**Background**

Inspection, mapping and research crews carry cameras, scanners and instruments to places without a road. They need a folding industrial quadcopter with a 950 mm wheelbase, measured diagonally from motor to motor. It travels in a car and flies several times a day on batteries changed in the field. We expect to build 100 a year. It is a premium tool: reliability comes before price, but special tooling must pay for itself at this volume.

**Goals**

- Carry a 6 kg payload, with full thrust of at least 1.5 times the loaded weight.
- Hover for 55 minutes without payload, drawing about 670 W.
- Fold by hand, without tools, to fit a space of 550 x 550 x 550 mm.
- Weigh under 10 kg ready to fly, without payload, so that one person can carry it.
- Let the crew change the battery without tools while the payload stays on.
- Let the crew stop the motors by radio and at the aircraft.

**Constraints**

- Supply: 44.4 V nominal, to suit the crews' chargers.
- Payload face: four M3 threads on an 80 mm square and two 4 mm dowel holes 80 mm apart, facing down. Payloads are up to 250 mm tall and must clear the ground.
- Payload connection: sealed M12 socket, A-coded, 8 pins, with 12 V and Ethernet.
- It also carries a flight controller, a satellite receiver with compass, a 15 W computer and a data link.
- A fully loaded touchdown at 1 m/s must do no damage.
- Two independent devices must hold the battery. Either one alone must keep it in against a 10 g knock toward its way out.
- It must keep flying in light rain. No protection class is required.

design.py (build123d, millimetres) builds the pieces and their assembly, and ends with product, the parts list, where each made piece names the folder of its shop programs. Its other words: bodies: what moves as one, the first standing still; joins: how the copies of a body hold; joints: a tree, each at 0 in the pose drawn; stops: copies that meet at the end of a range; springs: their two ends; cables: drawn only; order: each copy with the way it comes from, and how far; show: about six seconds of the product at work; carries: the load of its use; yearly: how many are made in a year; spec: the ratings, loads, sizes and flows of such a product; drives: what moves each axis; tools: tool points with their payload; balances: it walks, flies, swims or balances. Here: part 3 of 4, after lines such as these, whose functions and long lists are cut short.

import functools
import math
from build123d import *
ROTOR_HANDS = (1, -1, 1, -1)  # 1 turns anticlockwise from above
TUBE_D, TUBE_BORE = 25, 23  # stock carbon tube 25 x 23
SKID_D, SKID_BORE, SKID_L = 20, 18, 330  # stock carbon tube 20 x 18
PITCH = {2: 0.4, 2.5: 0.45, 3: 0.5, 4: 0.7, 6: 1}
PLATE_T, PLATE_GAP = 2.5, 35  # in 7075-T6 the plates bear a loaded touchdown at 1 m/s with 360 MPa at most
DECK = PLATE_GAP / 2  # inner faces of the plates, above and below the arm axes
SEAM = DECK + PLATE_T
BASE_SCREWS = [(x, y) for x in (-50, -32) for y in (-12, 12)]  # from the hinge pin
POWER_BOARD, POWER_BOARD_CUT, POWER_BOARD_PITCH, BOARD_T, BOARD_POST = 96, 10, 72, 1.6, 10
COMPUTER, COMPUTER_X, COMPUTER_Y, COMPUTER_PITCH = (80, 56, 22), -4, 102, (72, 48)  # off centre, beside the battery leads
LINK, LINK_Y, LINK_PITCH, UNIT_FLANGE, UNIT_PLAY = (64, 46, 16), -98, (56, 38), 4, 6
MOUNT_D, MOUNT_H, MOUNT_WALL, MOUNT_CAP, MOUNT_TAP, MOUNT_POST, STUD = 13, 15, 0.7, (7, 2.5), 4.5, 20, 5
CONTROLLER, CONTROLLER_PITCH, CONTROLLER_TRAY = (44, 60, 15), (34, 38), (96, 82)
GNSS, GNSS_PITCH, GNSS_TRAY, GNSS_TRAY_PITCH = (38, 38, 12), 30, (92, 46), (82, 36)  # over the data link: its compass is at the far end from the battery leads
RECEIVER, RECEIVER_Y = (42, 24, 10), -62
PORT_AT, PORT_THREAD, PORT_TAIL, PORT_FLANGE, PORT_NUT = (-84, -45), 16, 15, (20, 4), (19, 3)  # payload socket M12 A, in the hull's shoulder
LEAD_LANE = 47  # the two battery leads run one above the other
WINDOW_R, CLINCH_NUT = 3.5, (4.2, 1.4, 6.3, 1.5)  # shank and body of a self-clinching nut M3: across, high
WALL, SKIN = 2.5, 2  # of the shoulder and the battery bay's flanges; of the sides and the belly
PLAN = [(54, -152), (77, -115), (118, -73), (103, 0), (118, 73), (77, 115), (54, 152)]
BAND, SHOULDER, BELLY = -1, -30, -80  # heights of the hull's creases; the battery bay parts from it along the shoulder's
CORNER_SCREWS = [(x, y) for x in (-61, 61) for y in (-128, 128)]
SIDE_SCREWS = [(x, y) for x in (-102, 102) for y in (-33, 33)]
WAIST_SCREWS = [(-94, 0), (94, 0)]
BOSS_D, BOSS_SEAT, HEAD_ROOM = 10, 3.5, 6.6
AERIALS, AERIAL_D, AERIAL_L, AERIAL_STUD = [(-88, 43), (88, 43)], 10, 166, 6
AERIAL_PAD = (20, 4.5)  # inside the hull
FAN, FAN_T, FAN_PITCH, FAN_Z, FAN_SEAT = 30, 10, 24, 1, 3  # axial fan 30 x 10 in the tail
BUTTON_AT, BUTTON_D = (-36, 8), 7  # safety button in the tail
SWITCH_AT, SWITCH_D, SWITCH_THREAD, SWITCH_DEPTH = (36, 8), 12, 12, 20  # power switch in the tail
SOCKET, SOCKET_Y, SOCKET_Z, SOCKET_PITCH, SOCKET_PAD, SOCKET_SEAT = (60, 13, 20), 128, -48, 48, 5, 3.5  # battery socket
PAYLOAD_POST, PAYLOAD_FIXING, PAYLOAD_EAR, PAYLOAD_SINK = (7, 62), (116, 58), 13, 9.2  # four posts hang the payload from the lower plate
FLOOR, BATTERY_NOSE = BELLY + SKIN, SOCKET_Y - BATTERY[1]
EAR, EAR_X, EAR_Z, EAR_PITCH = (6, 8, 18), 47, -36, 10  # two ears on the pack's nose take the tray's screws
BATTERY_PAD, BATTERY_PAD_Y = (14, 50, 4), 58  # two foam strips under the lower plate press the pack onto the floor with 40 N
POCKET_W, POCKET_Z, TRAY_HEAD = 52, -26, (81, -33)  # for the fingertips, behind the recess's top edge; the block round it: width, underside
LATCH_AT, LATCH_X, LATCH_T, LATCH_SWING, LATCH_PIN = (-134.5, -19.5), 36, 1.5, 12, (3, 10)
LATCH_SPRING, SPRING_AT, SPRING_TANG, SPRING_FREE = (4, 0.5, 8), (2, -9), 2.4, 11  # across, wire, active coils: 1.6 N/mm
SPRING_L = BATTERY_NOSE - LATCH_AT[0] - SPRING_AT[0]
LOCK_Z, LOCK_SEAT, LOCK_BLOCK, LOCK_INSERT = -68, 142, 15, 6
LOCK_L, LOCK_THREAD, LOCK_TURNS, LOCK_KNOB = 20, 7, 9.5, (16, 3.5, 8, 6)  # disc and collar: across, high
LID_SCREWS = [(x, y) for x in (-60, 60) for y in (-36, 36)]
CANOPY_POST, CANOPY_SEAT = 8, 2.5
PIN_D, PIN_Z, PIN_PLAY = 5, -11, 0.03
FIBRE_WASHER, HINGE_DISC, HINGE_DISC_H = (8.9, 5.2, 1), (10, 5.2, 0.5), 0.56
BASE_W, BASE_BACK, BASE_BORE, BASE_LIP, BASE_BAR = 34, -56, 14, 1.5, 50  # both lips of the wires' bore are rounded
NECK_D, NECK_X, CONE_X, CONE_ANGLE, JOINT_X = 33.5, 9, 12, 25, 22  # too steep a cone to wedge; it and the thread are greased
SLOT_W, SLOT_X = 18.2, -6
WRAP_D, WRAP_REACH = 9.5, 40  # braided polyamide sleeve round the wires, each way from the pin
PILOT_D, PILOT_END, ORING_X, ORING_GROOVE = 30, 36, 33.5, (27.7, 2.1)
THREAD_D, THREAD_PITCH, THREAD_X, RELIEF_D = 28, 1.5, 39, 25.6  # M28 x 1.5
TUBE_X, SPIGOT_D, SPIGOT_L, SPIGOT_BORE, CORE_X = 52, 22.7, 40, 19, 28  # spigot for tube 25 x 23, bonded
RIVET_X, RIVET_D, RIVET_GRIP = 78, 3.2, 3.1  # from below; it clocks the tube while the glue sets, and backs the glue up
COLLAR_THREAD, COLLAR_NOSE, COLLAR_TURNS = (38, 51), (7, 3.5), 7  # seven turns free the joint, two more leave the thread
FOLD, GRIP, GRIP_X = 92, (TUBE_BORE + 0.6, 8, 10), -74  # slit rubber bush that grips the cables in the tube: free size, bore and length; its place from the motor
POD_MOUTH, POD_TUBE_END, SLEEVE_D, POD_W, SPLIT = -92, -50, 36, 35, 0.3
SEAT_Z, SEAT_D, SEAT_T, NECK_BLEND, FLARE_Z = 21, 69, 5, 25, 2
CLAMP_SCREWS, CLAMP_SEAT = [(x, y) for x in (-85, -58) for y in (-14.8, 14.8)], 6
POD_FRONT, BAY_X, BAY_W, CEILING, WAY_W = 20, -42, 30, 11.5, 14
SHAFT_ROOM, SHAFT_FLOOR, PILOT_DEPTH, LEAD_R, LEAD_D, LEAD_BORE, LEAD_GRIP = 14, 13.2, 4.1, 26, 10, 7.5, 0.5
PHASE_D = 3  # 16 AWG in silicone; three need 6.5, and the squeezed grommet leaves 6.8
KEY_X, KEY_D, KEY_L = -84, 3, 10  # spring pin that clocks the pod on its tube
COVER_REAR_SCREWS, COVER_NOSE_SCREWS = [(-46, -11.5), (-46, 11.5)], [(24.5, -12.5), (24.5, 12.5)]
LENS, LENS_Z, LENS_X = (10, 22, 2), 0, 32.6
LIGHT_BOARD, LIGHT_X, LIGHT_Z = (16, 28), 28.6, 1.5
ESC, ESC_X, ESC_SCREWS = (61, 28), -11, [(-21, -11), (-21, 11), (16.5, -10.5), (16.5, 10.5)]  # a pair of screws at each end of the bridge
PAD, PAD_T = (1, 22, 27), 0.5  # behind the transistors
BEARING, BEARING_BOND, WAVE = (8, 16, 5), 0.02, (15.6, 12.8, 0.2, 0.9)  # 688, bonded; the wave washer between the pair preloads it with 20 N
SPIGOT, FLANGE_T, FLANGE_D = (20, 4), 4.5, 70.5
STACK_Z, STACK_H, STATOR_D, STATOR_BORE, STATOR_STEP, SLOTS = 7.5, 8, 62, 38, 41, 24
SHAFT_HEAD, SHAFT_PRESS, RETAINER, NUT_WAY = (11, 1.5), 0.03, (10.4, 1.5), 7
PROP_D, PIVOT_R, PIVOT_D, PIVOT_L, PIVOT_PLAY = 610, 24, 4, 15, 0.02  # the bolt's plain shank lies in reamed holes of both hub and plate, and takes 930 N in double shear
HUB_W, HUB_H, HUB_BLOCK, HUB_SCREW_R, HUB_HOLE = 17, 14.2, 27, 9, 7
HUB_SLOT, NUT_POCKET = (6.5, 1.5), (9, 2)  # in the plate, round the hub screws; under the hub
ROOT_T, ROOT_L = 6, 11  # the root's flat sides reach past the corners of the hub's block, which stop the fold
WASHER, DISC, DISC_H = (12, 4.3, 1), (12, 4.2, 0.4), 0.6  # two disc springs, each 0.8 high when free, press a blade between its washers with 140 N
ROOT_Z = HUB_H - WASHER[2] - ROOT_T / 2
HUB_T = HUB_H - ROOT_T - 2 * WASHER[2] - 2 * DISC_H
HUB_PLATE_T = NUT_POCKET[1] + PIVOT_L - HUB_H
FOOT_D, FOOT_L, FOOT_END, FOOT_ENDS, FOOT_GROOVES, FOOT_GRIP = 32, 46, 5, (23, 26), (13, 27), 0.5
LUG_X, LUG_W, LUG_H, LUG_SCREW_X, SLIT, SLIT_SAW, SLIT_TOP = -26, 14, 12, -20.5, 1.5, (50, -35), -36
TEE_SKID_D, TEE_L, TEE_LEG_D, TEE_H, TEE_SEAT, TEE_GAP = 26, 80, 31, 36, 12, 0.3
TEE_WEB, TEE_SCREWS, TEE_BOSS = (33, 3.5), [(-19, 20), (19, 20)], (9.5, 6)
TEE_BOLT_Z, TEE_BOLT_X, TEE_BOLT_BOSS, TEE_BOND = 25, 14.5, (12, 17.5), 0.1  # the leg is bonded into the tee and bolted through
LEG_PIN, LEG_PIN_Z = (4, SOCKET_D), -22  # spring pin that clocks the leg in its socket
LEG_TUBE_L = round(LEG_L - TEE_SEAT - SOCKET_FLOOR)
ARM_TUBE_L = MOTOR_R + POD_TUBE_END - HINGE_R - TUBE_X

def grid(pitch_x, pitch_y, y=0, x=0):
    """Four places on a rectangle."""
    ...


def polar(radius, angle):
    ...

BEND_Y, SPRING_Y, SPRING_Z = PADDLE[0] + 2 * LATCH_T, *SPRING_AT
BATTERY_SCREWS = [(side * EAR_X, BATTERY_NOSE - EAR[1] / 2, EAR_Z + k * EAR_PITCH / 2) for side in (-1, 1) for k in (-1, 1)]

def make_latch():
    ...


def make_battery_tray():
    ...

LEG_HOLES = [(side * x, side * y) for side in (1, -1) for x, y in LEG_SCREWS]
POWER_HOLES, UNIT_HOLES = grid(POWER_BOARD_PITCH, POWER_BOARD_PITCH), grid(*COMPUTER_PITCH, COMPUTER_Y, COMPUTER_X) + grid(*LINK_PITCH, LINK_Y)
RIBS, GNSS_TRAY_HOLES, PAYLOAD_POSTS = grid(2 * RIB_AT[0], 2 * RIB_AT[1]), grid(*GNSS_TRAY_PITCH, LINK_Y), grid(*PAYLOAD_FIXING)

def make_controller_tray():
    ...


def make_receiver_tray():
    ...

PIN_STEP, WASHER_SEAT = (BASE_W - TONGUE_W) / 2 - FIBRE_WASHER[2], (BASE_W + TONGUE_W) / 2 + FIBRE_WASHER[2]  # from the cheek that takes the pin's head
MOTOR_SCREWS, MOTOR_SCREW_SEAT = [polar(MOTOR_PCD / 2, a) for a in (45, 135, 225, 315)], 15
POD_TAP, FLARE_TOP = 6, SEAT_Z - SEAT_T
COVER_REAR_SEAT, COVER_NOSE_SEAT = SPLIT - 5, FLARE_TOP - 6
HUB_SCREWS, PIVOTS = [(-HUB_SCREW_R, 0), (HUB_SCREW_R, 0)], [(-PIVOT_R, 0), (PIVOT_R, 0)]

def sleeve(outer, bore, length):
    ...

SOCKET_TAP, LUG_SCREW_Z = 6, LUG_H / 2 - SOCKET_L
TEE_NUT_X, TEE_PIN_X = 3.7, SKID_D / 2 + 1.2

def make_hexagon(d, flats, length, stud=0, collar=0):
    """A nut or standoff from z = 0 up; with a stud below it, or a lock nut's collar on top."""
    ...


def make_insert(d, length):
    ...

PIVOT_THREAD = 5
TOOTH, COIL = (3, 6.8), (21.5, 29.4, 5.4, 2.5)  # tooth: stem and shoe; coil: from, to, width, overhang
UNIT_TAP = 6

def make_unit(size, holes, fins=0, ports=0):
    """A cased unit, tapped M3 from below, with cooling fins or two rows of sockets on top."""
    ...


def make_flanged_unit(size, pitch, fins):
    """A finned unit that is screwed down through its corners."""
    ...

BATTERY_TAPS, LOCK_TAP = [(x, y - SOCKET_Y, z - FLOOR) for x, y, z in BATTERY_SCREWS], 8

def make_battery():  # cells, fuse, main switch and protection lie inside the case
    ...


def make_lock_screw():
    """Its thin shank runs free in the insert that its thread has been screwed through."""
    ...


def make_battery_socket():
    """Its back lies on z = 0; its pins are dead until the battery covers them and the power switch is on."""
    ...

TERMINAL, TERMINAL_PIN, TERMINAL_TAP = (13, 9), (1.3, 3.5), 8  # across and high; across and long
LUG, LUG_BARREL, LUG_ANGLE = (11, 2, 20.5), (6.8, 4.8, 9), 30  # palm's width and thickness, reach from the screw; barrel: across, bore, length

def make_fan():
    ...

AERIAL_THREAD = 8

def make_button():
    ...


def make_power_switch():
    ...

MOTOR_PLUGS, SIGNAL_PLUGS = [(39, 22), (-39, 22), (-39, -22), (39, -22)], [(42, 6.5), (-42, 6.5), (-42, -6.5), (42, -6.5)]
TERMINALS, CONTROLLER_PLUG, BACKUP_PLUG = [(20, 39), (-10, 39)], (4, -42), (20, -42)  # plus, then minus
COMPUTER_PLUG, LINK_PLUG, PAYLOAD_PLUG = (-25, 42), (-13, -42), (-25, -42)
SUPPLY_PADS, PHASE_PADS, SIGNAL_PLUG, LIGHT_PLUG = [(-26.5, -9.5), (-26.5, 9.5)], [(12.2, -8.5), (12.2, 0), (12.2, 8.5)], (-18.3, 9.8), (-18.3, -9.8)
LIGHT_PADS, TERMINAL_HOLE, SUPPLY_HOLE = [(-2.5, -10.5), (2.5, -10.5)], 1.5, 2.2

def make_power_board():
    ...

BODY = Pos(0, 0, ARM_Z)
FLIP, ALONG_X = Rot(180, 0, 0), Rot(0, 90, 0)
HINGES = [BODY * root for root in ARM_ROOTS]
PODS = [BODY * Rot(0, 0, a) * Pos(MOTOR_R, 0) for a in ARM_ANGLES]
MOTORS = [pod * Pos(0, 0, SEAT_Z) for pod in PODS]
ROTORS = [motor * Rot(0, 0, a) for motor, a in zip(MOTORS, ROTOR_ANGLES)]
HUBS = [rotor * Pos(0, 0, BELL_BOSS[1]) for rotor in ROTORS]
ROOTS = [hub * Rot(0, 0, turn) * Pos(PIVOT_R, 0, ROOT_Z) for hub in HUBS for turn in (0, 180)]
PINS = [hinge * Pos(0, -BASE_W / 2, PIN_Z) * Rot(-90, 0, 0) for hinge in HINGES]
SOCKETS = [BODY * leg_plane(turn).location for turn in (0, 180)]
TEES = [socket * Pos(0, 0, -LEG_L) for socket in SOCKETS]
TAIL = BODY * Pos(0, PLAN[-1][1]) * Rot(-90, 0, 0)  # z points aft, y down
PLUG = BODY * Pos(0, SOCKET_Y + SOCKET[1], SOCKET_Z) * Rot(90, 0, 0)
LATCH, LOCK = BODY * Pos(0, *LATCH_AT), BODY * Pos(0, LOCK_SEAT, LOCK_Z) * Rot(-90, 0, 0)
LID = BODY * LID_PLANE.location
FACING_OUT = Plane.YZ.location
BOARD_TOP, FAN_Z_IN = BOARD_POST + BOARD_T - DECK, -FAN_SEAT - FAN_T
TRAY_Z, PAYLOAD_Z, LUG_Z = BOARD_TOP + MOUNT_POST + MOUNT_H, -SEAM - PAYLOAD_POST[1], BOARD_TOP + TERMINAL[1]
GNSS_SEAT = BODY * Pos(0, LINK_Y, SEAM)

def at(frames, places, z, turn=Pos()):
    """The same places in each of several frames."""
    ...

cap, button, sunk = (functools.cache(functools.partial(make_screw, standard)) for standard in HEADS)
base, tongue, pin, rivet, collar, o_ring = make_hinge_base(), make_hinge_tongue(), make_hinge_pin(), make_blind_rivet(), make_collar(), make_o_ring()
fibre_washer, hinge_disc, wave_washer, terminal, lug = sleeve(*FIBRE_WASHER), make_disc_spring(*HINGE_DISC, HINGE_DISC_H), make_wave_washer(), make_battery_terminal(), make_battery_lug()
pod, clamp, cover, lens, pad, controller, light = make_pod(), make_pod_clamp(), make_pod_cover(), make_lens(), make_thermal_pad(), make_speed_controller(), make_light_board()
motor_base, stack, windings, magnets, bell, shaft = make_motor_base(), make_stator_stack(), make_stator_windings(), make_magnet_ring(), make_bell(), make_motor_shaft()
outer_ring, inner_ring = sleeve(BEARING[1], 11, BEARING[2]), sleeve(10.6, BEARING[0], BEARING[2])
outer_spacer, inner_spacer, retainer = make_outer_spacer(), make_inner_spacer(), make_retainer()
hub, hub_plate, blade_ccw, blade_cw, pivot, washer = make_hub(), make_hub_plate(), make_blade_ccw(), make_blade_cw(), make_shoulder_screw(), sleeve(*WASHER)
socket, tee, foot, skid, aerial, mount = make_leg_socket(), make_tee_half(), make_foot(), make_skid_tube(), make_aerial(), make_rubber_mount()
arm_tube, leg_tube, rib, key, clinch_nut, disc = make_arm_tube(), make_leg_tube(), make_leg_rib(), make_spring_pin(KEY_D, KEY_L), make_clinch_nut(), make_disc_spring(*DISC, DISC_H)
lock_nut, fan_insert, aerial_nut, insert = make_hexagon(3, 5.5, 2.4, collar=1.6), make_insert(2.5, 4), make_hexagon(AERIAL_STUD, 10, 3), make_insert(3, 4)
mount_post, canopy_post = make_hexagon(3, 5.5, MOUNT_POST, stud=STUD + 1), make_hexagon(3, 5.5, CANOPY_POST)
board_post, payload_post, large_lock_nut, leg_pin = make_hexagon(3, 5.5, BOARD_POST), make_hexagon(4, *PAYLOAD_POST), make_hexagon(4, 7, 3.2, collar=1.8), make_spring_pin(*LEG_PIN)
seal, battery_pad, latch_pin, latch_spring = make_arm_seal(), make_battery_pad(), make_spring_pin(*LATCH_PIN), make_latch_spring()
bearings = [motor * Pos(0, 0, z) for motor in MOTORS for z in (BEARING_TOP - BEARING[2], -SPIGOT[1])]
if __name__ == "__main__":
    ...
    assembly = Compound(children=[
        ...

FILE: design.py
        *[p * cap(3, 10) for p in at([BODY], CORNER_SCREWS, DECK - BOSS_SEAT, FLIP)],  # Hull corner screw
        *[p * cap(3, 12) for p in at([BODY], SIDE_SCREWS, DECK - BOSS_SEAT, FLIP)],  # Hull side screw
        *[p * lock_nut for p in at([BODY], SIDE_SCREWS, SEAM)],  # Hull nut
        *[p * canopy_post for p in at([BODY], CORNER_SCREWS + WAIST_SCREWS, SEAM)],  # Canopy post
        *[p * button(3, 6) for p in at([BODY], WAIST_SCREWS, DECK, FLIP)],  # Canopy post screw
        *[p * cap(3, 6) for p in at([BODY], CORNER_SCREWS + WAIST_SCREWS, SEAM + CANOPY_POST + CANOPY_SEAT)],  # Canopy screw
        *[p * insert for p in at([LID], LID_SCREWS, 0, FLIP)],  # Lid insert
        *[p * button(3, 8) for p in at([LID], LID_SCREWS, -3, FLIP)],  # Lid screw
        # Battery
        BODY * make_battery_tray(),  # Battery tray-1
        BODY * Pos(0, SOCKET_Y, FLOOR) * make_battery(),  # Battery-1
        *[BODY * Pos(x, y, z) * Rot(0, math.copysign(90, x), 0) * Pos(0, 0, WALL) * button(3, 8) for x, y, z in BATTERY_SCREWS],  # Battery screw
        LATCH * make_latch(),  # Latch-1
        *[LATCH * Pos(side * TRAY_HEAD[0] / 2, 0) * Rot(0, -side * 90, 0) * latch_pin for side in (-1, 1)],  # Latch pin
        *[LATCH * Pos(side * LATCH_X, *SPRING_AT) * Rot(-90, 0, 0) * latch_spring for side in (-1, 1)],  # Latch spring
        LOCK * make_lock_screw(),  # Lock screw-1
        LOCK * make_insert(4, LOCK_INSERT),  # Lock insert-1
        *[p * battery_pad for p in at([BODY], [(0, -BATTERY_PAD_Y), (0, BATTERY_PAD_Y)], -SEAM, FLIP)],  # Battery pad
        PLUG * make_battery_socket(),  # Battery socket-1
        *[p * cap(3, 10) for p in at([PLUG], [(-SOCKET_PITCH / 2, 0), (SOCKET_PITCH / 2, 0)], -SOCKET_SEAT, FLIP)],  # Battery socket screw
        # Electronics
        BODY * Pos(0, 0, BOARD_POST - DECK) * make_power_board(),  # Power board-1
        *[p * terminal for p in at([BODY], TERMINALS, BOARD_TOP)],  # Battery terminal
        *[p * lug for p in at([BODY], TERMINALS, LUG_Z, Rot(0, 0, LUG_ANGLE))],  # Battery lug
        *[p * button(6, 8) for p in at([BODY], TERMINALS, LUG_Z + LUG[1])],  # Terminal screw
        *[p * board_post for p in at([BODY], POWER_HOLES, -DECK)],  # Board post
        *[p * button(3, 6) for p in at([BODY], POWER_HOLES, -SEAM, FLIP)],  # Board post screw
        *[p * mount_post for p in at([BODY], POWER_HOLES, BOARD_TOP)],  # Mount post
        BODY * Pos(COMPUTER_X, COMPUTER_Y, -DECK) * make_flanged_unit(COMPUTER, COMPUTER_PITCH, 15),  # Computer-1
        BODY * Pos(0, LINK_Y, -DECK) * make_flanged_unit(LINK, LINK_PITCH, 9),  # Data link-1
        *[p * button(3, 8) for p in at([BODY], UNIT_HOLES, UNIT_FLANGE - DECK)],  # Unit screw
        *[p * clinch_nut for p in at([BODY], UNIT_HOLES, -SEAM, FLIP)],  # Unit nut
        *[p * mount for p in at([BODY], POWER_HOLES, TRAY_Z - MOUNT_H)],  # Rubber mount
        *[p * button(3, 6) for p in at([BODY], POWER_HOLES, TRAY_Z + PLATE_T)],  # Mount screw
        BODY * Pos(0, 0, TRAY_Z) * make_controller_tray(),  # Controller tray-1
        BODY * Pos(0, 0, TRAY_Z + PLATE_T) * make_unit(CONTROLLER, grid(*CONTROLLER_PITCH), ports=4),  # Flight controller-1
        *[p * button(3, 8) for p in at([BODY], grid(*CONTROLLER_PITCH), TRAY_Z, FLIP)],  # Flight controller screw
        GNSS_SEAT * make_receiver_tray(),  # Receiver tray-1
        *[p * button(3, 8) for p in at([BODY], GNSS_TRAY_HOLES, SEAM + PLATE_T)],  # Receiver tray screw
        *[p * clinch_nut for p in at([BODY], GNSS_TRAY_HOLES, DECK, FLIP)],  # Receiver tray nut
        GNSS_SEAT * Pos(0, 0, PLATE_T) * make_unit(GNSS, grid(GNSS_PITCH, GNSS_PITCH)),  # Satellite receiver-1
        *[p * button(3, 8) for p in at([GNSS_SEAT], grid(GNSS_PITCH, GNSS_PITCH), 0, FLIP)],  # Satellite receiver screw
        BODY * Pos(0, RECEIVER_Y, SEAM) * make_unit(RECEIVER, [], ports=2),  # Radio receiver-1
        *[p * aerial for p in at([BODY], AERIALS, SHOULDER)],  # Aerial
        *[p * aerial_nut for p in at([BODY], AERIALS, SHOULDER + AERIAL_PAD[1])],  # Aerial nut
        TAIL * Pos(0, -FAN_Z, FAN_Z_IN) * make_fan(),  # Fan-1
        *[p * button(2.5, 14) for p in at([TAIL], grid(FAN_PITCH, FAN_PITCH, -FAN_Z), FAN_Z_IN, FLIP)],  # Fan screw
        *[p * fan_insert for p in at([TAIL], grid(FAN_PITCH, FAN_PITCH, -FAN_Z), -FAN_SEAT, FLIP)],  # Fan insert
        TAIL * Pos(SWITCH_AT[0], -SWITCH_AT[1]) * make_power_switch(),  # Power switch-1
        TAIL * Pos(SWITCH_AT[0], -SWITCH_AT[1], -SKIN) * FLIP * make_hexagon(SWITCH_D, 14, 3),  # Switch nut-1
        TAIL * Pos(BUTTON_AT[0], -BUTTON_AT[1]) * make_button(),  # Safety button-1
        TAIL * Pos(BUTTON_AT[0], -BUTTON_AT[1]) * make_hexagon(BUTTON_D, 10, 1.8),  # Button nut-1
        # Arms
        *[p * base for p in HINGES],  # Hinge base
        *[p * button(3, 8) for p in at(HINGES, BASE_SCREWS, -SEAM, FLIP)],  # Lower plate screw
        *[p * button(3, 8) for p in at(HINGES, BASE_SCREWS, SEAM)],  # Upper plate screw
        *[p * pin for p in PINS],  # Hinge pin
        *[p * Pos(0, 0, z) * fibre_washer for p in PINS for z in (PIN_STEP, WASHER_SEAT - FIBRE_WASHER[2])],  # Hinge washer
        *[p * Pos(0, 0, BASE_W + k * HINGE_DISC[2]) * hinge_disc for p in PINS for k in (0, 1)],  # Hinge disc spring
        *[p * Pos(0, 0, BASE_W + HINGE_DISC[2] + HINGE_DISC_H) * large_lock_nut for p in PINS],  # Hinge nut
        *[p * tongue for p in HINGES],  # Hinge tongue
        *[p * Pos(ORING_X, 0) * ALONG_X * o_ring for p in HINGES],  # O-ring
        *[p * Pos(GRIP_X, 0) * ALONG_X * sleeve(*GRIP) for p in PODS],  # Cable clamp bush
        *[p * collar for p in HINGES],  # Collar
        *[p * Pos(TUBE_X, 0) * ALONG_X * arm_tube for p in HINGES],  # Arm tube
        *[p * rivet for p in at(HINGES, [(RIVET_X, 0)], -TUBE_D / 2, FLIP)],  # Arm rivet
        # Pods
        *[p * pod for p in PODS],  # Pod
        *[p * clamp for p in PODS],  # Pod clamp
        *[p * key for p in at(PODS, [(KEY_X, 0)], 0.2 - SLEEVE_D / 2)],  # Spring pin
        *[p * cap(2.5, 12) for p in at(PODS, CLAMP_SCREWS, CLAMP_SEAT)],  # Clamp screw
        *[p * cover for p in PODS],  # Pod cover
        *[p * cap(2.5, 10) for q in PODS for p in at([q], COVER_REAR_SCREWS, COVER_REAR_SEAT, FLIP) + at([q], COVER_NOSE_SCREWS, COVER_NOSE_SEAT, FLIP)],  # Cover screw
        *[p * Pos(LENS_X, 0, LENS_Z) * FACING_OUT * lens for p in PODS],  # Lens
        *[p * Pos(LIGHT_X, 0, LIGHT_Z) * FACING_OUT * light for p in PODS],  # Light board
        *[p * Pos(PAD[0], 0, CEILING) * FLIP * pad for p in PODS],  # Thermal pad
        *[p * sleeve(6, 2.7, PAD_T) for p in at(PODS, ESC_SCREWS, CEILING, FLIP)],  # Speed controller spacer
        *[p * Pos(ESC_X, 0, CEILING - PAD_T) * FLIP * controller for p in PODS],  # Speed controller
        *[p * cap(2.5, 6) for p in at(PODS, ESC_SCREWS, CEILING - PAD_T - BOARD_T, FLIP)],  # Speed controller screw
        # Motors
        *[p * motor_base for p in MOTORS],  # Motor base
        *[p * cap(3, 12) for p in at(PODS, MOTOR_SCREWS, MOTOR_SCREW_SEAT, FLIP)],  # Motor screw
        *[p * Pos(LEAD_R, 0, -SEAT_T) * sleeve(LEAD_D + LEAD_GRIP, LEAD_BORE, SEAT_T + FLANGE_T) for p in MOTORS],  # Lead grommet
        *[p * stack for p in MOTORS],  # Stator stack
        *[p * windings for p in MOTORS],  # Stator windings
        *[p * outer_ring for p in bearings],  # Bearing outer ring
        *[p * inner_ring for p in bearings],  # Bearing inner ring
        *[p * Pos(0, 0, BEARING[2] - SPIGOT[1]) * wave_washer for p in MOTORS],  # Wave washer
        *[p * Pos(0, 0, BEARING[2] - SPIGOT[1] + WAVE[3]) * outer_spacer for p in MOTORS],  # Outer spacer
        *[p * Pos(0, 0, BEARING[2] - SPIGOT[1]) * inner_spacer for p in ROTORS],  # Inner spacer
        *[p * magnets for p in ROTORS],  # Magnet ring
        *[p * bell for p in ROTORS],  # Bell
        *[p * shaft for p in ROTORS],  # Motor shaft
        *[p * Pos(0, 0, -SPIGOT[1]) * FLIP * retainer for p in ROTORS],  # Retainer
        *[p * Pos(0, 0, -SPIGOT[1] - RETAINER[1]) * FLIP * button(3, 8) for p in ROTORS],  # Retainer screw
        # Propellers
        *[p * hub for p in HUBS],  # Hub
        *[p * button(3, 20) for p in at(HUBS, HUB_SCREWS, HUB_H + HUB_PLATE_T - HUB_SLOT[1])],  # Hub screw
        *[p * Pos(0, 0, HUB_H) * hub_plate for p in HUBS],  # Hub plate
        *[p * blade_ccw for k, p in enumerate(ROOTS) if ROTOR_HANDS[k // 2] > 0],  # Blade CCW
        *[p * blade_cw for k, p in enumerate(ROOTS) if ROTOR_HANDS[k // 2] < 0],  # Blade CW
        *[p * Pos(0, 0, HUB_T - ROOT_Z) * disc for p in ROOTS],  # Lower disc spring
        *[p * Pos(0, 0, HUB_T + 2 * DISC_H - ROOT_Z) * FLIP * disc for p in ROOTS],  # Upper disc spring
        *[p * Pos(0, 0, -ROOT_T / 2) * FLIP * washer for p in ROOTS],  # Lower blade washer
        *[p * Pos(0, 0, ROOT_T / 2) * washer for p in ROOTS],  # Upper blade washer
        *[p * Pos(0, 0, NUT_POCKET[1] - ROOT_Z) * pivot for p in ROOTS],  # Blade screw
        *[p * Pos(0, 0, NUT_POCKET[1] - ROOT_Z) * FLIP * lock_nut for p in ROOTS],  # Blade nut
        # Landing gear
        *[p * socket for p in SOCKETS],  # Leg socket
        *[p * rib for p in at([BODY], RIBS, 0)],  # Leg rib
        *[p * cap(3, 45) for p in at([BODY], LEG_HOLES, SEAM)],  # Leg socket screw
        *[p * Pos(LUG_SCREW_X, LUG_W / 2 - 0.5, LUG_SCREW_Z) * Rot(-90, 0, 0) * cap(4, 14) for p in SOCKETS],  # Leg screw
        *[p * Pos(0, LEG_PIN[1] / 2, LEG_PIN_Z) * Rot(90, 0, 0) * leg_pin for p in SOCKETS],  # Leg pin
        *[p * Pos(0, 0, TEE_SEAT) * leg_tube for p in TEES],  # Leg tube
        *[p * Rot(0, 0, turn) * tee for p in TEES for turn in (0, 180)],  # Tee half
        *[p * cap(3, 12) for p in at([t * FACING_OUT for t in TEES], TEE_SCREWS, TEE_NUT_X)],  # Tee screw
        *[p * Pos(TEE_BOLT_X, 0, TEE_BOLT_Z) * FACING_OUT * cap(4, 35) for p in TEES],  # Tee bolt
        *[p * Pos(-TEE_BOLT_X, 0, TEE_BOLT_Z) * FACING_OUT * FLIP * large_lock_nut for p in TEES],  # Tee bolt nut
        *[p * Pos(TEE_PIN_X, 0) * FACING_OUT * cap(3, 25) for p in TEES],  # Skid screw
        *[p * lock_nut for p in at([t * FACING_OUT for t in TEES], TEE_SCREWS, -TEE_NUT_X, FLIP)],  # Tee nut
        *[p * Pos(-TEE_PIN_X, 0) * FACING_OUT * FLIP * make_hexagon(3, 5.5, 2.4) for p in TEES],  # Skid nut
        *[p * Rot(90, 0, 0) * skid for p in TEES],  # Skid tube
        *[p * Rot(turn, 0, 0) * Pos(0, 0, -SKID_L / 2 - FOOT_END) * foot for p in TEES for turn in (90, -90)],  # Foot
    ])


# ================================================================ Product
Z_UP, Z_DOWN, AFT, FORE, RIGHT, LEFT = [0, 0, 1], [0, 0, -1], [0, 1, 0], [0, -1, 0], [1, 0, 0], [-1, 0, 0]
BLACK, PRINTED, CARBON = "black anodised", "#232425 plastic", "#2c2d2f plastic"
MOTOR = "frameless outrunner motor 6208, 24 slots, 28 poles, 130 KV, 50 V 26 A"
DISC_SPRING = "disc spring 12 x 4.2 x 0.4, free height 0.8, 178 N"
CLINCHING_NUT = "self-clinching nut M3, hardened stainless, for sheet to 90 HRB, hole 4.2"
THRUST, TOP_RPM = 60, 4620  # newtons of one rotor at full speed, where it takes 1.5 N m, 21 A and 39 V
BLADE_FOLD = round(math.degrees(math.atan2(HUB_W / 2, HUB_BLOCK / 2 - PIVOT_R) - math.asin(HUB_W / 2 / math.hypot(HUB_W / 2, HUB_BLOCK / 2 - PIVOT_R))))


def made(name, material, finish, **more):
    return {name: {"folder": name.lower().replace(" ", "_"), "material": material, "finish": finish, **more}}


def bought(name, what, material, finish, grams, **more):
    return {name: {"bought": what, "material": material, "finish": finish, "grams": grams, **more}}


def standard(what, *names, finish="blackened steel"):
    return {name: {"bought": what, "finish": finish} for name in names}


def thread(d, start, end, places=((0, 0),), male=False, pitch=None):
    return [{"male": male, "d": d, "pitch": pitch or PITCH[d], "from": [x, y, start], "to": [x, y, end]} for x, y in places]


def collar_thread(male, start, end):
    return [{"male": male, "d": THREAD_D, "pitch": THREAD_PITCH, "from": [start, 0, 0], "to": [end, 0, 0]}]


def copies(name, count, group=0):
    """The names of one group of a piece's copies."""
    return [f"{name}-{group * count + k + 1}" for k in range(count)]


def each(k, *names):
    return [f"{name}-{k + 1}" for name in names]


def spot(frame, x=0, y=0, z=0):
    return [round(v, 3) for v in (frame * Pos(x, y, z)).position]


def way(frame, x=0, y=0, z=0):
    return [round(v, 5) for v in (frame * Pos(x, y, z)).position - frame.position]


def put(names, direction=None, travel=30):
    return {"put": [names] if isinstance(names, str) else names, **({"from": direction, "travel": travel} if direction else {})}


def group(name, *steps):
    return {"group": name, "steps": list(steps)}


def blade_name(j):
    return f"Blade {'CCW' if ROTOR_HANDS[j // 2] > 0 else 'CW'}-{j // 4 * 2 + j % 2 + 1}"


def cable(d, colour, *runs):
    """A cable through runs of (body, frame, points in that frame)."""
    stops = [(body, Vector(spot(frame, *p))) for body, frame, points in runs for p in points]
    ahead = [(b[1] - a[1]).normalized() for a, b in zip(stops, stops[1:])]
    ways = [(a + b).normalized() for a, b in zip(ahead[:1] + ahead, ahead + ahead[-1:])]
    return {"d": d, "finish": f"{colour} rubber", "through": [[body, list(p), [round(v, 4) for v in w]] for (body, p), w in zip(stops, ways)]}


def wire(d, colour, *points):
    return cable(d, colour, ("frame", BODY, points))


pieces = {
    **made("Hull", "PA12", "#44585a paint"), **made("Battery bay", "PA12", "#44585a paint"), **made("Canopy", "PA12", "white paint"), **made("Lid", "PA12", "#7b8087 paint"), **made("Battery tray", "PA12", "#a3a3a1 paint"),
    **made("Gasket", "foam", "dark grey foam"), **made("Arm seal", "foam", "dark grey foam"), **made("Battery pad", "foam", "dark grey foam"),
    **made("Latch", "stainless steel 304", "stainless steel"), **made("Latch spring", "stainless steel 304", "stainless steel"),
    **made("Lower plate", "aluminium 7075-T6", BLACK), **made("Upper plate", "aluminium 7075-T6", BLACK), **made("Controller tray", "stainless steel 304", "stainless steel"), **made("Receiver tray", "phenolic laminate", CARBON),
    **made("Payload plate", "aluminium 6061-T6", BLACK), **made("Leg rib", "aluminium 6061-T6", BLACK),
    **made("Hinge base", "aluminium 7075-T6", BLACK), **made("Hinge pin", "stainless steel 420", "stainless steel"),
    **made("Hinge tongue", "aluminium 7075-T6", BLACK, threads=collar_thread(True, THREAD_X, TUBE_X)),
    **made("Collar", "aluminium 6061-T6", BLACK, threads=collar_thread(False, *COLLAR_THREAD)),
    **made("Pod", "aluminium 6061-T6", BLACK), **made("Pod clamp", "aluminium 6061-T6", BLACK), **made("Pod cover", "PA12", PRINTED), **made("Lens", "acrylic", "#d4d4d2 plastic"),
    **made("Motor base", "aluminium 6061-T6", BLACK), **made("Bell", "aluminium 7075-T6", BLACK), **made("Motor shaft", "stainless steel 420", "stainless steel"),
    **made("Outer spacer", "aluminium 6061-T6", "aluminium"), **made("Inner spacer", "stainless steel 303", "stainless steel"), **made("Retainer", "stainless steel 303", "stainless steel"),
    **made("Hub", "aluminium 7075-T6", BLACK), **made("Hub plate", "aluminium 7075-T6", BLACK),
    **made("Blade CCW", "PA6-GF30", "#454545 plastic"), **made("Blade CW", "PA6-GF30", "#454545 plastic"),
    **made("Leg socket", "aluminium 6061-T6", BLACK), **made("Tee half", "PA12", PRINTED), **made("Foot", "rubber EPDM", "black rubber"),
    **made("Power board", "FR4", "green"), **made("Speed controller", "FR4", "green"), **made("Light board", "FR4", "white"),
    # The tubes are stock sizes, which their supplier cuts and drills to order
    **bought("Arm tube", f"carbon fibre tube 25 x 23, 3K twill, {ARM_TUBE_L:.0f} long, drilled", "carbon fibre", CARBON, 26),
    **bought("Leg tube", f"carbon fibre tube 25 x 23, 3K twill, {LEG_TUBE_L} long, cross-drilled", "carbon fibre", CARBON, 43),
    **bought("Skid tube", f"carbon fibre tube 20 x 18, 3K twill, {SKID_L} long, cross-drilled", "carbon fibre", CARBON, 31),
    **bought("Stator stack", MOTOR, "laminated silicon steel", "steel", 66), **bought("Stator windings", MOTOR, "copper, varnished", "copper", 44),
    **bought("Magnet ring", MOTOR, "steel ring with neodymium magnets", "#55565a paint", 66),
    **standard("BEARING 688", "Bearing outer ring", "Bearing inner ring", finish="steel"),  # shielded
    **bought("Battery", "smart lithium-ion battery pack 12S 44.4 V 15 Ah 110 A, semi-solid cells, hard case with five inserts, 150 A fuse, protection, thermistor, solid-state main switch with precharge, CAN, "
             "two keyed, recessed female contacts and six signal contacts", "lithium cells in plastic", "black plastic", 2450,
             threads=[*({"male": False, "d": 3, "pitch": PITCH[3], "from": [x, y, z], "to": [x - math.copysign(EAR[0], x), y, z]} for x, y, z in BATTERY_TAPS),
                      {"male": False, "d": 4, "pitch": PITCH[4], "from": [0, 0, LOCK_Z - FLOOR], "to": [0, -LOCK_TAP, LOCK_Z - FLOOR]}]),
    **bought("Lock screw", "captive knurled thumb screw M4 x 20, with collar, thin shank and nylon locking patch, head 16 x 9.5", "stainless steel 303", "blackened steel", 8.5,
             threads=thread(4, LOCK_THREAD - LOCK_L, -LOCK_L, male=True)),
    **bought("Battery socket", "anti-spark battery inlet 60 V 120 A, two keyed, floating pins and six signal pins, blind-mate, panel mount", "PA66, gold-plated copper", "black plastic", 28,
             threads=thread(3, 0, UNIT_TAP + 2, [(-SOCKET_PITCH / 2, 0), (SOCKET_PITCH / 2, 0)])),
    **bought("Battery terminal", "solder terminal block M6, 13 x 13, 16 pins, 160 A", "brass, tinned", "tin", 12, threads=thread(6, TERMINAL[1], TERMINAL[1] - TERMINAL_TAP)),
    **bought("Battery lug", "ring terminal 10 mm2, M6, crimped, with heat-shrink sleeve", "copper, tinned", "tin", 3.6),
    **bought("Payload socket", "sealed panel socket M12 A, 8 pins, with moulded-in leads, 30 V 2 A a pin", "brass, nickel plated", "nickel", 21, threads=thread(PORT_THREAD, 0, -PORT_TAIL, male=True, pitch=1.5)),
    **bought("Payload socket nut", "panel nut M16 x 1.5", "brass, nickel plated", "nickel", 2.8, threads=thread(PORT_THREAD, 0, PORT_NUT[1], pitch=1.5)),
    **bought("Computer", "AI computer module 12 V 15 W, cased, with heat sink and corner flanges", "aluminium", "aluminium", 150),
    **bought("Data link", "data link radio module 2.4 GHz, 12 V 5 W, with corner flanges", "aluminium", "dark grey paint", 70),
    **bought("Flight controller", "flight controller module 5 V 2.5 W, with two supply inlets, two inertial units and barometer", "ABS", "black plastic", 45, threads=thread(3, 0, UNIT_TAP, grid(*CONTROLLER_PITCH))),
    **bought("Satellite receiver", "GNSS receiver module with compass, 5 V", "ABS", "light grey plastic", 28, threads=thread(3, 0, UNIT_TAP, grid(GNSS_PITCH, GNSS_PITCH))),
    **bought("Radio receiver", "radio control receiver module, 14 channels, 5 V", "ABS", "black plastic", 11),
    **bought("Aerial", "dipole aerial 2.4 GHz, bulkhead mount", "TPE on brass", "black plastic", 16, threads=thread(AERIAL_STUD, 0, AERIAL_THREAD, male=True)),
    **bought("Fan", "axial fan 30 x 30 x 10, 12 V 1 W, 7 m3/h", "pbt, glass-filled", "black plastic", 8),
    **bought("Safety button", "panel push button 7 mm, momentary, 5 V", "brass", "red plastic", 4, threads=thread(BUTTON_D, -SKIN, 3.5, male=True, pitch=0.75)),
    **bought("Button nut", "panel nut M7 x 0.75", "brass", "nickel", 0.7, threads=thread(BUTTON_D, 0, 1.8, pitch=0.75)),
    **bought("Power switch", "panel push button 12 mm, latching, flush, IP65, 36 V 2 A", "stainless steel", "stainless steel", 5.8, threads=thread(SWITCH_D, 0, -SWITCH_THREAD, male=True, pitch=0.75)),
    **bought("Switch nut", "panel nut M12 x 0.75", "brass", "nickel", 1.1, threads=thread(SWITCH_D, 0, 3, pitch=0.75)),
    **bought("Cable clamp bush", "slit cable gland clamping insert 23.6 x 8 x 10", "rubber NBR", "black rubber", 4.2),
    **bought("Lead grommet", "slit sleeve grommet 10.5 x 7.5, 9.5 long", "silicone", "black rubber", 0.45),
    **bought("Thermal pad", "soft thermal gap pad 0.75, insulating, 3 W/mK, die-cut", "silicone", "grey rubber", 1.2),  # drawn as pressed to its spacers
    **bought("Rubber mount", "hollow silicone damping ball 13 x 15, 0.35 N/mm, M3 stud 5 mm and tapped hole", "aluminium and rubber", "blue rubber", 1.2, threads=thread(3, 0, -STUD, male=True) + thread(3, MOUNT_H, MOUNT_H - MOUNT_TAP)),
    **bought("Canopy post", "hexagon standoff M3 x 8, female-female", "brass", "brass", 1.4, threads=thread(3, 0, CANOPY_POST)),
    **bought("Board post", "hexagon standoff M3 x 10, female-female", "brass", "brass", 1.7, threads=thread(3, 0, BOARD_POST)),
    **bought("Mount post", "male-female hexagon standoff M3 x 20 + 6", "aluminium 7075", "aluminium", 1.4, threads=thread(3, 0, -STUD - 1, male=True) + thread(3, MOUNT_POST, MOUNT_POST - 9)),
    **bought("Payload post", "hexagon standoff M4 x 62, female-female", "aluminium 7075", BLACK, 5.7, threads=thread(4, 0, 12) + thread(4, PAYLOAD_POST[1], PAYLOAD_POST[1] - 12)),
    **bought("Blade screw", "low-head shoulder screw 4 x 15, M3 x 5, 12.9", "alloy steel 12.9", "blackened steel", 2.3, threads=thread(3, 0, -PIVOT_THREAD, male=True)),
    **bought("Canopy screw", "self-sealing socket cap screw M3 x 6, with O-ring under the head", "stainless steel", "blackened steel", 0.7, threads=thread(3, 0, -6, male=True)),
    **bought("Battery socket screw", "self-sealing socket cap screw M3 x 10, with O-ring under the head", "stainless steel", "blackened steel", 0.9, threads=thread(3, 0, -10, male=True)),
    **{name: bought(name, CLINCHING_NUT, "stainless steel", "stainless steel", 0.35, threads=thread(3, CLINCH_NUT[3], -CLINCH_NUT[1]))[name] for name in ("Bay nut", "Unit nut", "Receiver tray nut")},
    **bought("Arm rivet", "closed-end blind rivet 3.2 x 8, black aluminium, grip 2 to 3.5", "aluminium AlMg3.5", BLACK, 0.34, set=True),
    **bought("Hinge washer", "vulcanised fibre washer DIN 7603 A 5 x 9 x 1", "vulcanised fibre", "#7a3b2e plastic", 0.05),
    **bought("Hinge disc spring", "disc spring DIN 2093 A, 10 x 5.2 x 0.5, free height 0.75, 325 N", "stainless spring steel", "blackened steel", 0.22, flexible=True),
    **bought("Wave washer", "wave spring washer for a 16 bore, 15.6 x 12.8 x 0.2, free height 1.9, 20 N", "spring steel", "bright steel", 0.1, flexible=True),
    **bought("Leg pin", "slotted spring pin ISO 8752 4 x 32, heavy duty, 11.24 kN", "spring steel", "blackened steel", 1.9, flexible=True),
    **bought("Spring pin", "slotted spring pin ISO 8752 3 x 10, heavy duty, 6.32 kN", "spring steel", "blackened steel", 0.33, flexible=True),
    **bought("Latch pin", "slotted spring pin ISO 8752 3 x 10, heavy duty, stainless", "stainless spring steel", "stainless steel", 0.33, flexible=True),
    **bought("Lower blade washer", "large washer ISO 7093 M4, 4.3 x 12 x 1", "stainless steel", "blackened steel", 0.8), **bought("Upper blade washer", "plastic washer M4, 4.3 x 12 x 1, wide, nylon", "pa66", "black plastic", 0.11),
    **bought("Lower disc spring", DISC_SPRING, "stainless spring steel", "stainless steel", 0.3, flexible=True), **bought("Upper disc spring", DISC_SPRING, "stainless spring steel", "stainless steel", 0.3, flexible=True),
    **standard("ISO7089 M2.5", "Speed controller spacer", finish="steel"),
    # Screws in metal and plain nuts, above all those of the rotors, are set with thread locker
    **standard("ISO4762 M2.5x6", "Speed controller screw"), **standard("ISO4762 M2.5x10", "Cover screw"), **standard("ISO4762 M2.5x12", "Clamp screw"),
    **standard("ISO4762 M3x10", "Hull corner screw"), **standard("ISO4762 M3x12", "Hull side screw", "Motor screw"),
    **standard("ISO7380 M3x20", "Hub screw"), **standard("ISO4762 M3x45", "Leg socket screw"), **standard("ISO4762 M4x14", "Leg screw"),
    **standard("ISO4762 M3x12", "Tee screw", finish="stainless steel"), **standard("ISO4762 M3x25", "Skid screw", finish="stainless steel"), **standard("ISO4032 M3", "Skid nut", finish="stainless steel"),
    **standard("ISO7380 M2.5x14", "Fan screw"), **standard("ISO7380 M3x6", "Canopy post screw", "Board post screw", "Mount screw"),
    **standard("ISO7380 M3x8", "Lid screw", "Unit screw", "Flight controller screw", "Satellite receiver screw", "Receiver tray screw", "Lower plate screw", "Upper plate screw", "Retainer screw", "Battery screw"),
    **standard("ISO7380 M3x16", "Bay screw"), **standard("ISO7380 M4x10", "Payload post screw"), **standard("ISO7380 M6x8", "Terminal screw", finish="stainless steel"),
    **standard("ISO10642 M4x12", "Payload plate screw"), **standard("ISO4762 M4x35", "Tee bolt", finish="stainless steel"),

    **standard("ISO10511 M3", "Hull nut", "Tee nut", "Blade nut"), **standard("ISO10511 M4", "Hinge nut", "Tee bolt nut"), **standard("ISO4035 M6", "Aerial nut"),
    **standard("INSERT M3x4", "Lid insert", finish="brass"), **standard("INSERT M2.5x4", "Fan insert", finish="brass"), **standard("INSERT M4x6", "Lock insert", finish="brass"),
    **standard("ORING 27.5x1.5", "O-ring", finish="black rubber"),
}

bodies = {"frame": ["Hull-1"], "battery": ["Battery tray-1", "Battery-1", *copies("Battery screw", 4), *copies("Latch pin", 2), *copies("Latch spring", 2)], "latch": ["Latch-1"], "lock": ["Lock screw-1"]}
joins = [["Radio receiver-1", "Upper plate-1", "glue"], ["Gasket-1", "Canopy-1", "glue"],  # adhesive tape, which peels off
         *([name, "Hull-1", "glue"] for name in copies("Arm seal", 4)), *([name, "Lower plate-1", "glue"] for name in copies("Battery pad", 2)),
         ["Lid-1", "Canopy-1", "glue"],  # a bead of silicone sealant, while screws hold the lid
         *([name, "Lid-1", "press"] for name in copies("Lid insert", 4)), *([name, "Hull-1", "press"] for name in copies("Fan insert", 4)), ["Lock insert-1", "Battery bay-1", "press"],  # knurled and melted in
         *([name, "Battery tray-1", "press"] for name in copies("Latch pin", 2)),
         # A clinching nut's serrated ring sinks into the plate and drives its metal into an undercut of the shank
         *([name, "Lower plate-1", "press"] for name in copies("Bay nut", 8) + copies("Unit nut", 8)), *([name, "Upper plate-1", "press"] for name in copies("Receiver tray nut", 4)),
         *([name, "Power board-1", "solder"] for name in copies("Battery terminal", 2))]
joints = [{"name": "battery", "type": "slide", "on": "frame", "moves": "battery", "at": spot(BODY, 0, 0, FLOOR), "axis": FORE, "range": [0, 270], "after": {"lock": 360 * LOCK_TURNS, "latch": LATCH_SWING}, "comes_out": True,
           "holds_by": ["Latch-1", "Lower plate-1"]},
          {"name": "latch", "type": "hinge", "on": "battery", "moves": "latch", "at": spot(LATCH), "axis": RIGHT, "range": [0, LATCH_SWING]},
          {"name": "lock", "type": "screw", "on": "battery", "moves": "lock", "at": spot(LOCK), "axis": AFT, "pitch": PITCH[4], "range": [0, 360 * LOCK_TURNS], "holds_by": ["Lock screw-1", "Battery bay-1"],
           "comes_out": True}]  # off the pack's thread, but the bay's insert keeps it captive
stops = [{"joint": "battery", "at": 0, "between": ["Battery-1", "Battery bay-1"]}, *({"joint": "latch", "at": angle, "between": ["Latch-1", "Battery tray-1"]} for angle in (0, LATCH_SWING))]
springs = [{"copy": name, "from": ["latch", spot(LATCH, x, *SPRING_AT)], "to": ["battery", spot(LATCH, x, SPRING_Y + SPRING_L, SPRING_Z)]} for name, x in zip(copies("Latch spring", 2), (-LATCH_X, LATCH_X))]
drives, arm_steps, propeller_steps = [], [], []

# Supply: battery 44.4 V (50.4 V full), 15 A in hover and 96 A at most, 150 A fuse and main switch in the pack -> socket -> a pair of 8 AWG leads with bolted lugs -> power board and its shunt.
#   The power switch in the tail closes the pack's 3.3 V loop through two signal pins: the pack then precharges the rail and turns on. With the loop open its contacts are dead.
#   Through three more pins the pack reports each cell's voltage, its temperature and its charge to the flight controller by CAN, and warns before its protection acts.
#   Motor rail 44.4 V: XT30 plug and two 14 AWG wires to each speed controller, three 16 AWG phase leads with 3 mm bullet plugs from it to its stator.
#     Each speed controller holds its winding to 24 A by its own shunt, trips at 40 A, backs off when its thermistor is hot, and makes 12 V for its gate drivers and its pod's light.
#   Four converters on the power board, each behind its own fuse:
#     12 V, 3 A: computer and its fan, data link.
#     12 V, 3 A: payload socket, on two pins a pole and a four-pin plug that fits no other outlet; the socket's other four pins are Ethernet to the computer.
#     5 V, 1 A, twice, either of which is enough: flight controller, which feeds the satellite receiver, the radio receiver and the safety button.
#   The flight controller's four outputs run through the power board to the signal leads. The rotors have no brakes or encoders.
#   The safety button and the radio's stop channel cut all four outputs; the power switch cuts every rail.
ESC_FACE, PORT_Z = CEILING - PAD_T - BOARD_T, TRAY_Z + PLATE_T + CONTROLLER[2] - 4
COMPUTER_FACE, LINK_FACE, PORT_BACK, SOCKET_TOP = COMPUTER_Y - COMPUTER[1] / 2, LINK_Y + LINK[1] / 2, SHOULDER + PORT_TAIL, SOCKET_Z + SOCKET[2] / 2
SLACK_LOOP = [(54, 26, 11), (71, 29, 10), (79, 40, 7), (72, 51, 4), (67, 61, 1)]
LUG_ENDS = [(x + polar(LUG[2], LUG_ANGLE)[0], y + polar(LUG[2], LUG_ANGLE)[1], LUG_Z + LUG_BARREL[0] / 2) for x, y in TERMINALS]
cables = [
    *(wire(6.3, colour, (SOCKET[0] / 2, y, SOCKET_Z - 6), (42.5, y, SOCKET_Z - 0.5), (LEAD_LANE + 1, y, -35), (LEAD_LANE, y - 0.3, -19), *turns, end) for colour, y, turns, end in (
        ("red", SOCKET_Y + 3.3, [(LEAD_LANE, 125.5, -5.5), (LEAD_LANE, 112, 0), (LEAD_LANE, 84, 0), (LEAD_LANE, 66, 3.5), (44.5, 56.5, 6)], LUG_ENDS[0]),
        ("black", SOCKET_Y + 9.7, [(LEAD_LANE, 130, -1), (LEAD_LANE, 112, 6.5), (LEAD_LANE, 86, 6.8), (44, 73.5, 8.5), (37, 66, 8)], LUG_ENDS[1]))),
    wire(2, "red", (25, 137.5, SOCKET_TOP), (25, 137.5, -18), (25, 137.5, -4), (23, 133, 7), (21, 124, 11), (24, 116, 11), (32, 115.5, 10), (SWITCH_AT[0], 123, 8.5), (SWITCH_AT[0], PLAN[-1][1] - SWITCH_DEPTH, SWITCH_AT[1])),
    wire(2.5, "grey", (19, 137.5, SOCKET_TOP), (19, 137.5, -18), (19, 137, -4), (17, 131, 8), (14, 120, 13), (11, 100, 22), (8, 70, 36), (5.5, 48, 51), (5, 35, 55), (5, 26, 50), (5, 24, PORT_Z)),
    wire(4, "black", (*CONTROLLER_PLUG, BOARD_TOP), (4, -43, 8), (4, -46, 24), (4, -45, 42), (4, -35, 53), (5, -26, 50), (5, -24, PORT_Z)),
    wire(2.5, "red", (*BACKUP_PLUG, BOARD_TOP), (20, -43, 8), (19, -46, 24), (17, -45, 42), (15, -35, 53), (15, -26, 50), (15, -24, PORT_Z)),
    wire(2.5, "red", (*COMPUTER_PLUG, BOARD_TOP), (*COMPUTER_PLUG, 5), (-24.5, 49.5, 12.5), (-23, 57, 5), (-21, 64, -3), (-20, COMPUTER_FACE, -5)),
    wire(2.5, "red", (*LINK_PLUG, BOARD_TOP), (*LINK_PLUG, 5), (-13, -49.5, 12.5), (-12, -57, 5), (-11, -64, -7), (-11, LINK_FACE, -10)),
    wire(2.5, "red", (*PAYLOAD_PLUG, BOARD_TOP), (*PAYLOAD_PLUG, 5), (-31, -47, 12.5), (-52, -49, 4), (-72, -47, -3), (-81, -46.5, -7), (PORT_AT[0] + 1, PORT_AT[1] - 1.5, PORT_BACK)),
    wire(3, "blue", (PORT_AT[0] - 1, PORT_AT[1] + 2, PORT_BACK), (-83, -42, -7.5), (-75, -39, -5), (-63, -32, -10.5), (-58.5, -18, -12), (-58.5, 20, -12), (-56, 44, -12.5), (-46, 58, -12), (-35, 65, -11), (-32, COMPUTER_FACE, -10)),
    wire(2.5, "black", (-5, -24, PORT_Z), (-5, -26, 50), (-4, -35, 53), (-3, -56, 41), (-2, -70, 34), (-2, LINK_Y + GNSS[1] / 2, 32)),
    wire(2, "black", (-15, -24, PORT_Z), (-15, -26, 50), (-14, -36, 53), (-10, -51, 46), (-8, RECEIVER_Y + 6, 35), (-8, RECEIVER_Y + 6, SEAM + RECEIVER[2] - 4)),
    wire(2.5, "black", (-5, 24, PORT_Z), (-5, 25, 50), (-6, 34, 53), (-9, 44, 42), (-12, 45.5, 22), (-14, 50, 11), (-13, 62, -3), (-12, COMPUTER_FACE, -6)),
    wire(3, "blue", (-20, LINK_FACE, -10), (-24, -64, -12), (-43, -55, -13), (-52, -38, -13), (-53, 0, -13), (-51, 38, -13), (-42, 53, -13), (-28, 63, -12), (-25, COMPUTER_FACE, -10)),
    *(wire(1.2, colour, (-FAN / 2, 141.5, z), (-40, 139, z), (-51, 131, z), (-53, 120, z), (-50, 113, z), (COMPUTER_X - COMPUTER[0] / 2, 111, z)) for colour, z in (("red", -5), ("black", -7))),
    wire(2, "black", (BUTTON_AT[0], PLAN[-1][1] - 14, BUTTON_AT[1]), (-34, 122, 10), (-28, 104, 19), (-27, 70, 33), (-25, 38, 49), (-17, 27, 51), (-15, 24, PORT_Z)),
    *(wire(1.8, "black", (math.copysign(LINK[0] / 2, x), -90, -12), (x * 0.47, -85, -11), (x * 0.53, -66, -9), (x * 0.62, -44, -7), (x * 0.64, -20, -7), (x * 0.64, 20, -7), (x * 0.77, 32, -6), (x * 0.96, 38, -6), (x, y - 1, -13),
           (x, y, SHOULDER + AERIAL_THREAD)) for x, y in AERIALS),
]

for k, (hinge, pod_at) in enumerate(zip(HINGES, PODS)):
    arm, ring, rotor = (f"{name} {k + 1}" for name in ("arm", "collar", "rotor"))
    out, across, back = way(hinge, x=1), way(hinge, y=1), way(hinge, y=-1)
    outer, inner = copies("Bearing outer ring", 2, k), copies("Bearing inner ring", 2, k)
    washers = [copies(name, 2, k) for name in ("Lower disc spring", "Upper disc spring", "Lower blade washer", "Upper blade washer")]
    bodies[arm] = [*each(k, "Hinge tongue", "O-ring", "Cable clamp bush", "Lead grommet", "Arm tube", "Arm rivet", "Pod", "Pod clamp", "Spring pin", "Pod cover", "Lens", "Light board", "Thermal pad", "Speed controller",
                         "Motor base", "Stator stack", "Stator windings", "Outer spacer", "Wave washer"),
                   *outer, *copies("Clamp screw", 4, k), *copies("Cover screw", 4, k), *copies("Speed controller spacer", 4, k), *copies("Speed controller screw", 4, k), *copies("Motor screw", 4, k)]
    bodies[ring] = each(k, "Collar")
    bodies[rotor] = [*each(k, "Bell", "Magnet ring", "Motor shaft", "Inner spacer", "Retainer", "Retainer screw", "Hub", "Hub plate"), *inner, *sum(washers, []), *copies("Hub screw", 2, k), *copies("Blade screw", 2, k), *copies("Blade nut", 2, k)]
    joins += [[*each(k, a, b), how] for a, b, how in (("Arm tube", "Hinge tongue", "glue"), ("Pod", "Arm tube", "clamp"), ("Pod clamp", "Arm tube", "clamp"), ("Lens", "Pod cover", "glue"), ("Stator stack", "Motor base", "glue"),
                                                     ("Magnet ring", "Bell", "glue"), ("Motor shaft", "Bell", "press"),
                                                     ("Cable clamp bush", "Arm tube", "press"), ("Lead grommet", "Pod", "press"), ("Spring pin", "Pod clamp", "press"), ("Light board", "Pod cover", "glue"))]
    joins += [[name, *each(k, "Motor base"), "glue"] for name in outer]  # retaining compound, which sets under the wave washer's preload
    joints += [{"name": f"fold {k + 1}", "type": "hinge", "on": "frame", "moves": arm, "at": spot(hinge, z=PIN_Z), "axis": across, "range": [0, FOLD], "after": {ring: 360 * COLLAR_TURNS},
                "holds_by": each(k, "Collar", "Hinge base")},  # folded, the washers' friction keeps it
               {"name": ring, "type": "screw", "on": arm, "moves": ring, "at": spot(hinge, THREAD_X), "axis": out, "pitch": THREAD_PITCH, "range": [0, 360 * (COLLAR_TURNS + 2)],
                "holds_by": each(k, "O-ring", "Collar"), "comes_out": True},  # off its thread, but it stays on the tube
               {"name": rotor, "type": "hinge", "on": arm, "moves": rotor, "at": spot(MOTORS[k]), "axis": [0, 0, ROTOR_HANDS[k]]}]
    stops += [{"joint": f"fold {k + 1}", "at": angle, "between": each(k, "Hinge tongue", "Hinge base")} for angle in (0, FOLD)]
    drives += [{"joint": rotor, "by": each(k, "Stator stack", "Magnet ring"), "rated": 1.3, "peak": 1.7, "speed": TOP_RPM * 6, "brake": False}]
    for j in (2 * k, 2 * k + 1):
        bodies[f"blade {j + 1}"] = [blade_name(j)]
        joints += [{"name": f"blade {j + 1}", "type": "hinge", "on": rotor, "moves": f"blade {j + 1}", "at": spot(ROOTS[j]), "axis": Z_UP, "range": [-BLADE_FOLD, BLADE_FOLD], "holds_by": [f"Lower blade washer-{j + 1}", blade_name(j)]}]
        stops += [{"joint": f"blade {j + 1}", "at": angle, "between": [blade_name(j), f"Hub-{k + 1}"]} for angle in (-BLADE_FOLD, BLADE_FOLD)]

    # Two power wires and the signal lead lie in a loop between board and hinge base, from which the fold draws 18 mm; their sleeve slides with them through the base
    (px, py), signal = MOTOR_PLUGS[k], SIGNAL_PLUGS[k]
    for d, colour, (x, y), lane, (u, v), (ex, ey), turns in (
            (3.4, "red", (px, py - 2.5), 0, (2.1, -1.2), SUPPLY_PADS[0], [(-52, 3.4, -3.5), (-44, 6, -4.5), (-38.7, 9.2, 1)]),
            (3.4, "black", (px, py + 2.5), -3.6, (-2.1, -1.2), SUPPLY_PADS[1], [(-52, -3.4, -3.5), (-44, -6, -4.5), (-38.7, -9.2, 1)]),
            (3, "grey", signal, 3.5, (0, 2.2), SIGNAL_PLUG, [(-54, 0, -1), (-47, 0, -8.5), (-39, -5.5, -10.5), (-31.5, -9, -7), (-29.3, -9.8, 0)])):
        loop = [(math.copysign(a, px), math.copysign(b, py), z + lane) for a, b, z in SLACK_LOOP]
        cables += [cable(d, colour, ("frame", BODY, [(x, y, BOARD_TOP), (x * 1.05, y * 1.05, 6 + lane), *loop]), ("frame", hinge, [(BASE_BACK + 8, u, v), (-WRAP_REACH, u, v), (SLOT_X - 4, u, v)]),
                         (arm, hinge, [(CONE_X, u, v), (TUBE_X + SPIGOT_L, u, v)]), (arm, pod_at, [(POD_MOUTH, u, v), (GRIP_X + GRIP[2] + 2, u, v), *turns, (ESC_X + ex, -ey, ESC_FACE)]))]
    cables += [cable(WRAP_D, "black", ("frame", hinge, [(-WRAP_REACH, 0, 0), (SLOT_X - 4, 0, 0)]), (arm, hinge, [(CONE_X, 0, 0), (WRAP_REACH, 0, 0)]))]  # the sleeve, its ends bound to the wires with heat-shrink
    # The phase leads hang in half circles between grommet and speed controller
    for (x, y), (u, v) in zip(PHASE_PADS, (polar(PHASE_D * 0.58, a) for a in (60, 180, 300))):
        start, end = Vector(LEAD_R + u, v, 1), Vector(ESC_X + x, -y, 1)
        half = (start - end) / 2
        loop = [tuple(end + half * (1 + c) - Vector(0, 0, half.length * s)) for c, s in (polar(1, a) for a in range(0, 181, 30))]
        cables += [cable(PHASE_D, "black", (arm, pod_at, [(start.X, v, SEAT_Z + STACK_Z - COIL[3]), (start.X, v, FLARE_TOP), (start.X, v, 8), *loop, (end.X, -y, ESC_FACE)]))]
    cables += [cable(1.6, "red", (arm, pod_at, [(ESC_X + LIGHT_PLUG[0], -LIGHT_PLUG[1], ESC_FACE), (ESC_X + LIGHT_PLUG[0] + 3, -LIGHT_PLUG[1], -3), (-14, 12.5, -5), (8, 12.5, -4), (POD_FRONT - 5, 8.5, -3.5), (POD_FRONT + 2, 5.4, -5),
                                                (LIGHT_X, LIGHT_PADS[1][0], LIGHT_Z + LIGHT_PADS[1][1])]))]

    one, (near_washer, far_washer) = {name: f"{name}-{k + 1}" for name in pieces}, copies("Hinge washer", 2, k)
    arm_steps += [
        # With its shaft and magnet ring in, the bell is spun on the balancing machine and trimmed to UNBALANCE with putty in its groove
        group(f"bell {k + 1}", put(one["Bell"]), put(one["Motor shaft"], Z_UP, 35), put(one["Magnet ring"], Z_DOWN)),
        group(f"motor {k + 1}", put(one["Motor base"]), put([outer[0], inner[0]], Z_DOWN), put(one["Outer spacer"], Z_DOWN), put(one["Inner spacer"], Z_DOWN), put(one["Wave washer"], Z_DOWN), put([outer[1], inner[1]], Z_DOWN),
              put(each(k, "Stator stack", "Stator windings"), Z_UP), put(f"@bell {k + 1}", Z_UP, 35), put(one["Retainer"], Z_DOWN), put(one["Retainer screw"], Z_DOWN)),
        group(f"cover {k + 1}", put(one["Pod cover"]), put(one["Lens"], out, 10), put(one["Light board"], Z_UP, 35)),
        group(f"pod {k + 1}", put(one["Pod"]), put(f"@motor {k + 1}", Z_UP), put(copies("Motor screw", 4, k), Z_DOWN), put(one["Lead grommet"], Z_DOWN), put(one["Thermal pad"], Z_DOWN),
              put(copies("Speed controller spacer", 4, k), Z_DOWN), put(one["Speed controller"], Z_DOWN), put(copies("Speed controller screw", 4, k), Z_DOWN), put(f"@cover {k + 1}", Z_DOWN), put(copies("Cover screw", 4, k), Z_DOWN, 50)),
        group(f"clamp {k + 1}", put(one["Pod clamp"]), put(one["Spring pin"], Z_DOWN, 15)),
        # The leads go through tube and tongue with their plugs on; the slit bush and the sleeve are then closed round them
        group(arm, put(one["Hinge tongue"]), put(one["O-ring"], out, 65), put(one["Collar"], out, 85), put(one["Arm tube"], out, 45), put(one["Arm rivet"], Z_DOWN, 15), put(one["Cable clamp bush"], out, 30),
              put(f"@pod {k + 1}", Z_UP, 45), put(f"@clamp {k + 1}", Z_DOWN), put(copies("Clamp screw", 4, k), Z_UP)),
        put(far_washer, back, 35), put(f"@{arm}", out, 40), put(near_washer, back, 15), put(one["Hinge pin"], back, 48), *(put(name, across, 12) for name in copies("Hinge disc spring", 2, k)), put(one["Hinge nut"], across, 12)]
    propeller_steps += [
        # The blades are a pair within PAIR_MATCH. The open propeller is laid on a mandrel through its hub, and the heavier blade's pad sanded until UNBALANCE is left
        group(f"propeller {k + 1}", put(one["Hub"]), *(put(pair, Z_UP, 15) for pair in washers[:-1]), put([blade_name(2 * k), blade_name(2 * k + 1)], Z_UP, 20), put(washers[-1], Z_UP, 15),
              put(one["Hub plate"], Z_UP, 15), put(copies("Blade screw", 2, k), Z_UP), put(copies("Blade nut", 2, k), Z_DOWN, 15)),
        put(f"@propeller {k + 1}", Z_UP), put(copies("Hub screw", 2, k), Z_UP)]

leg_steps = []
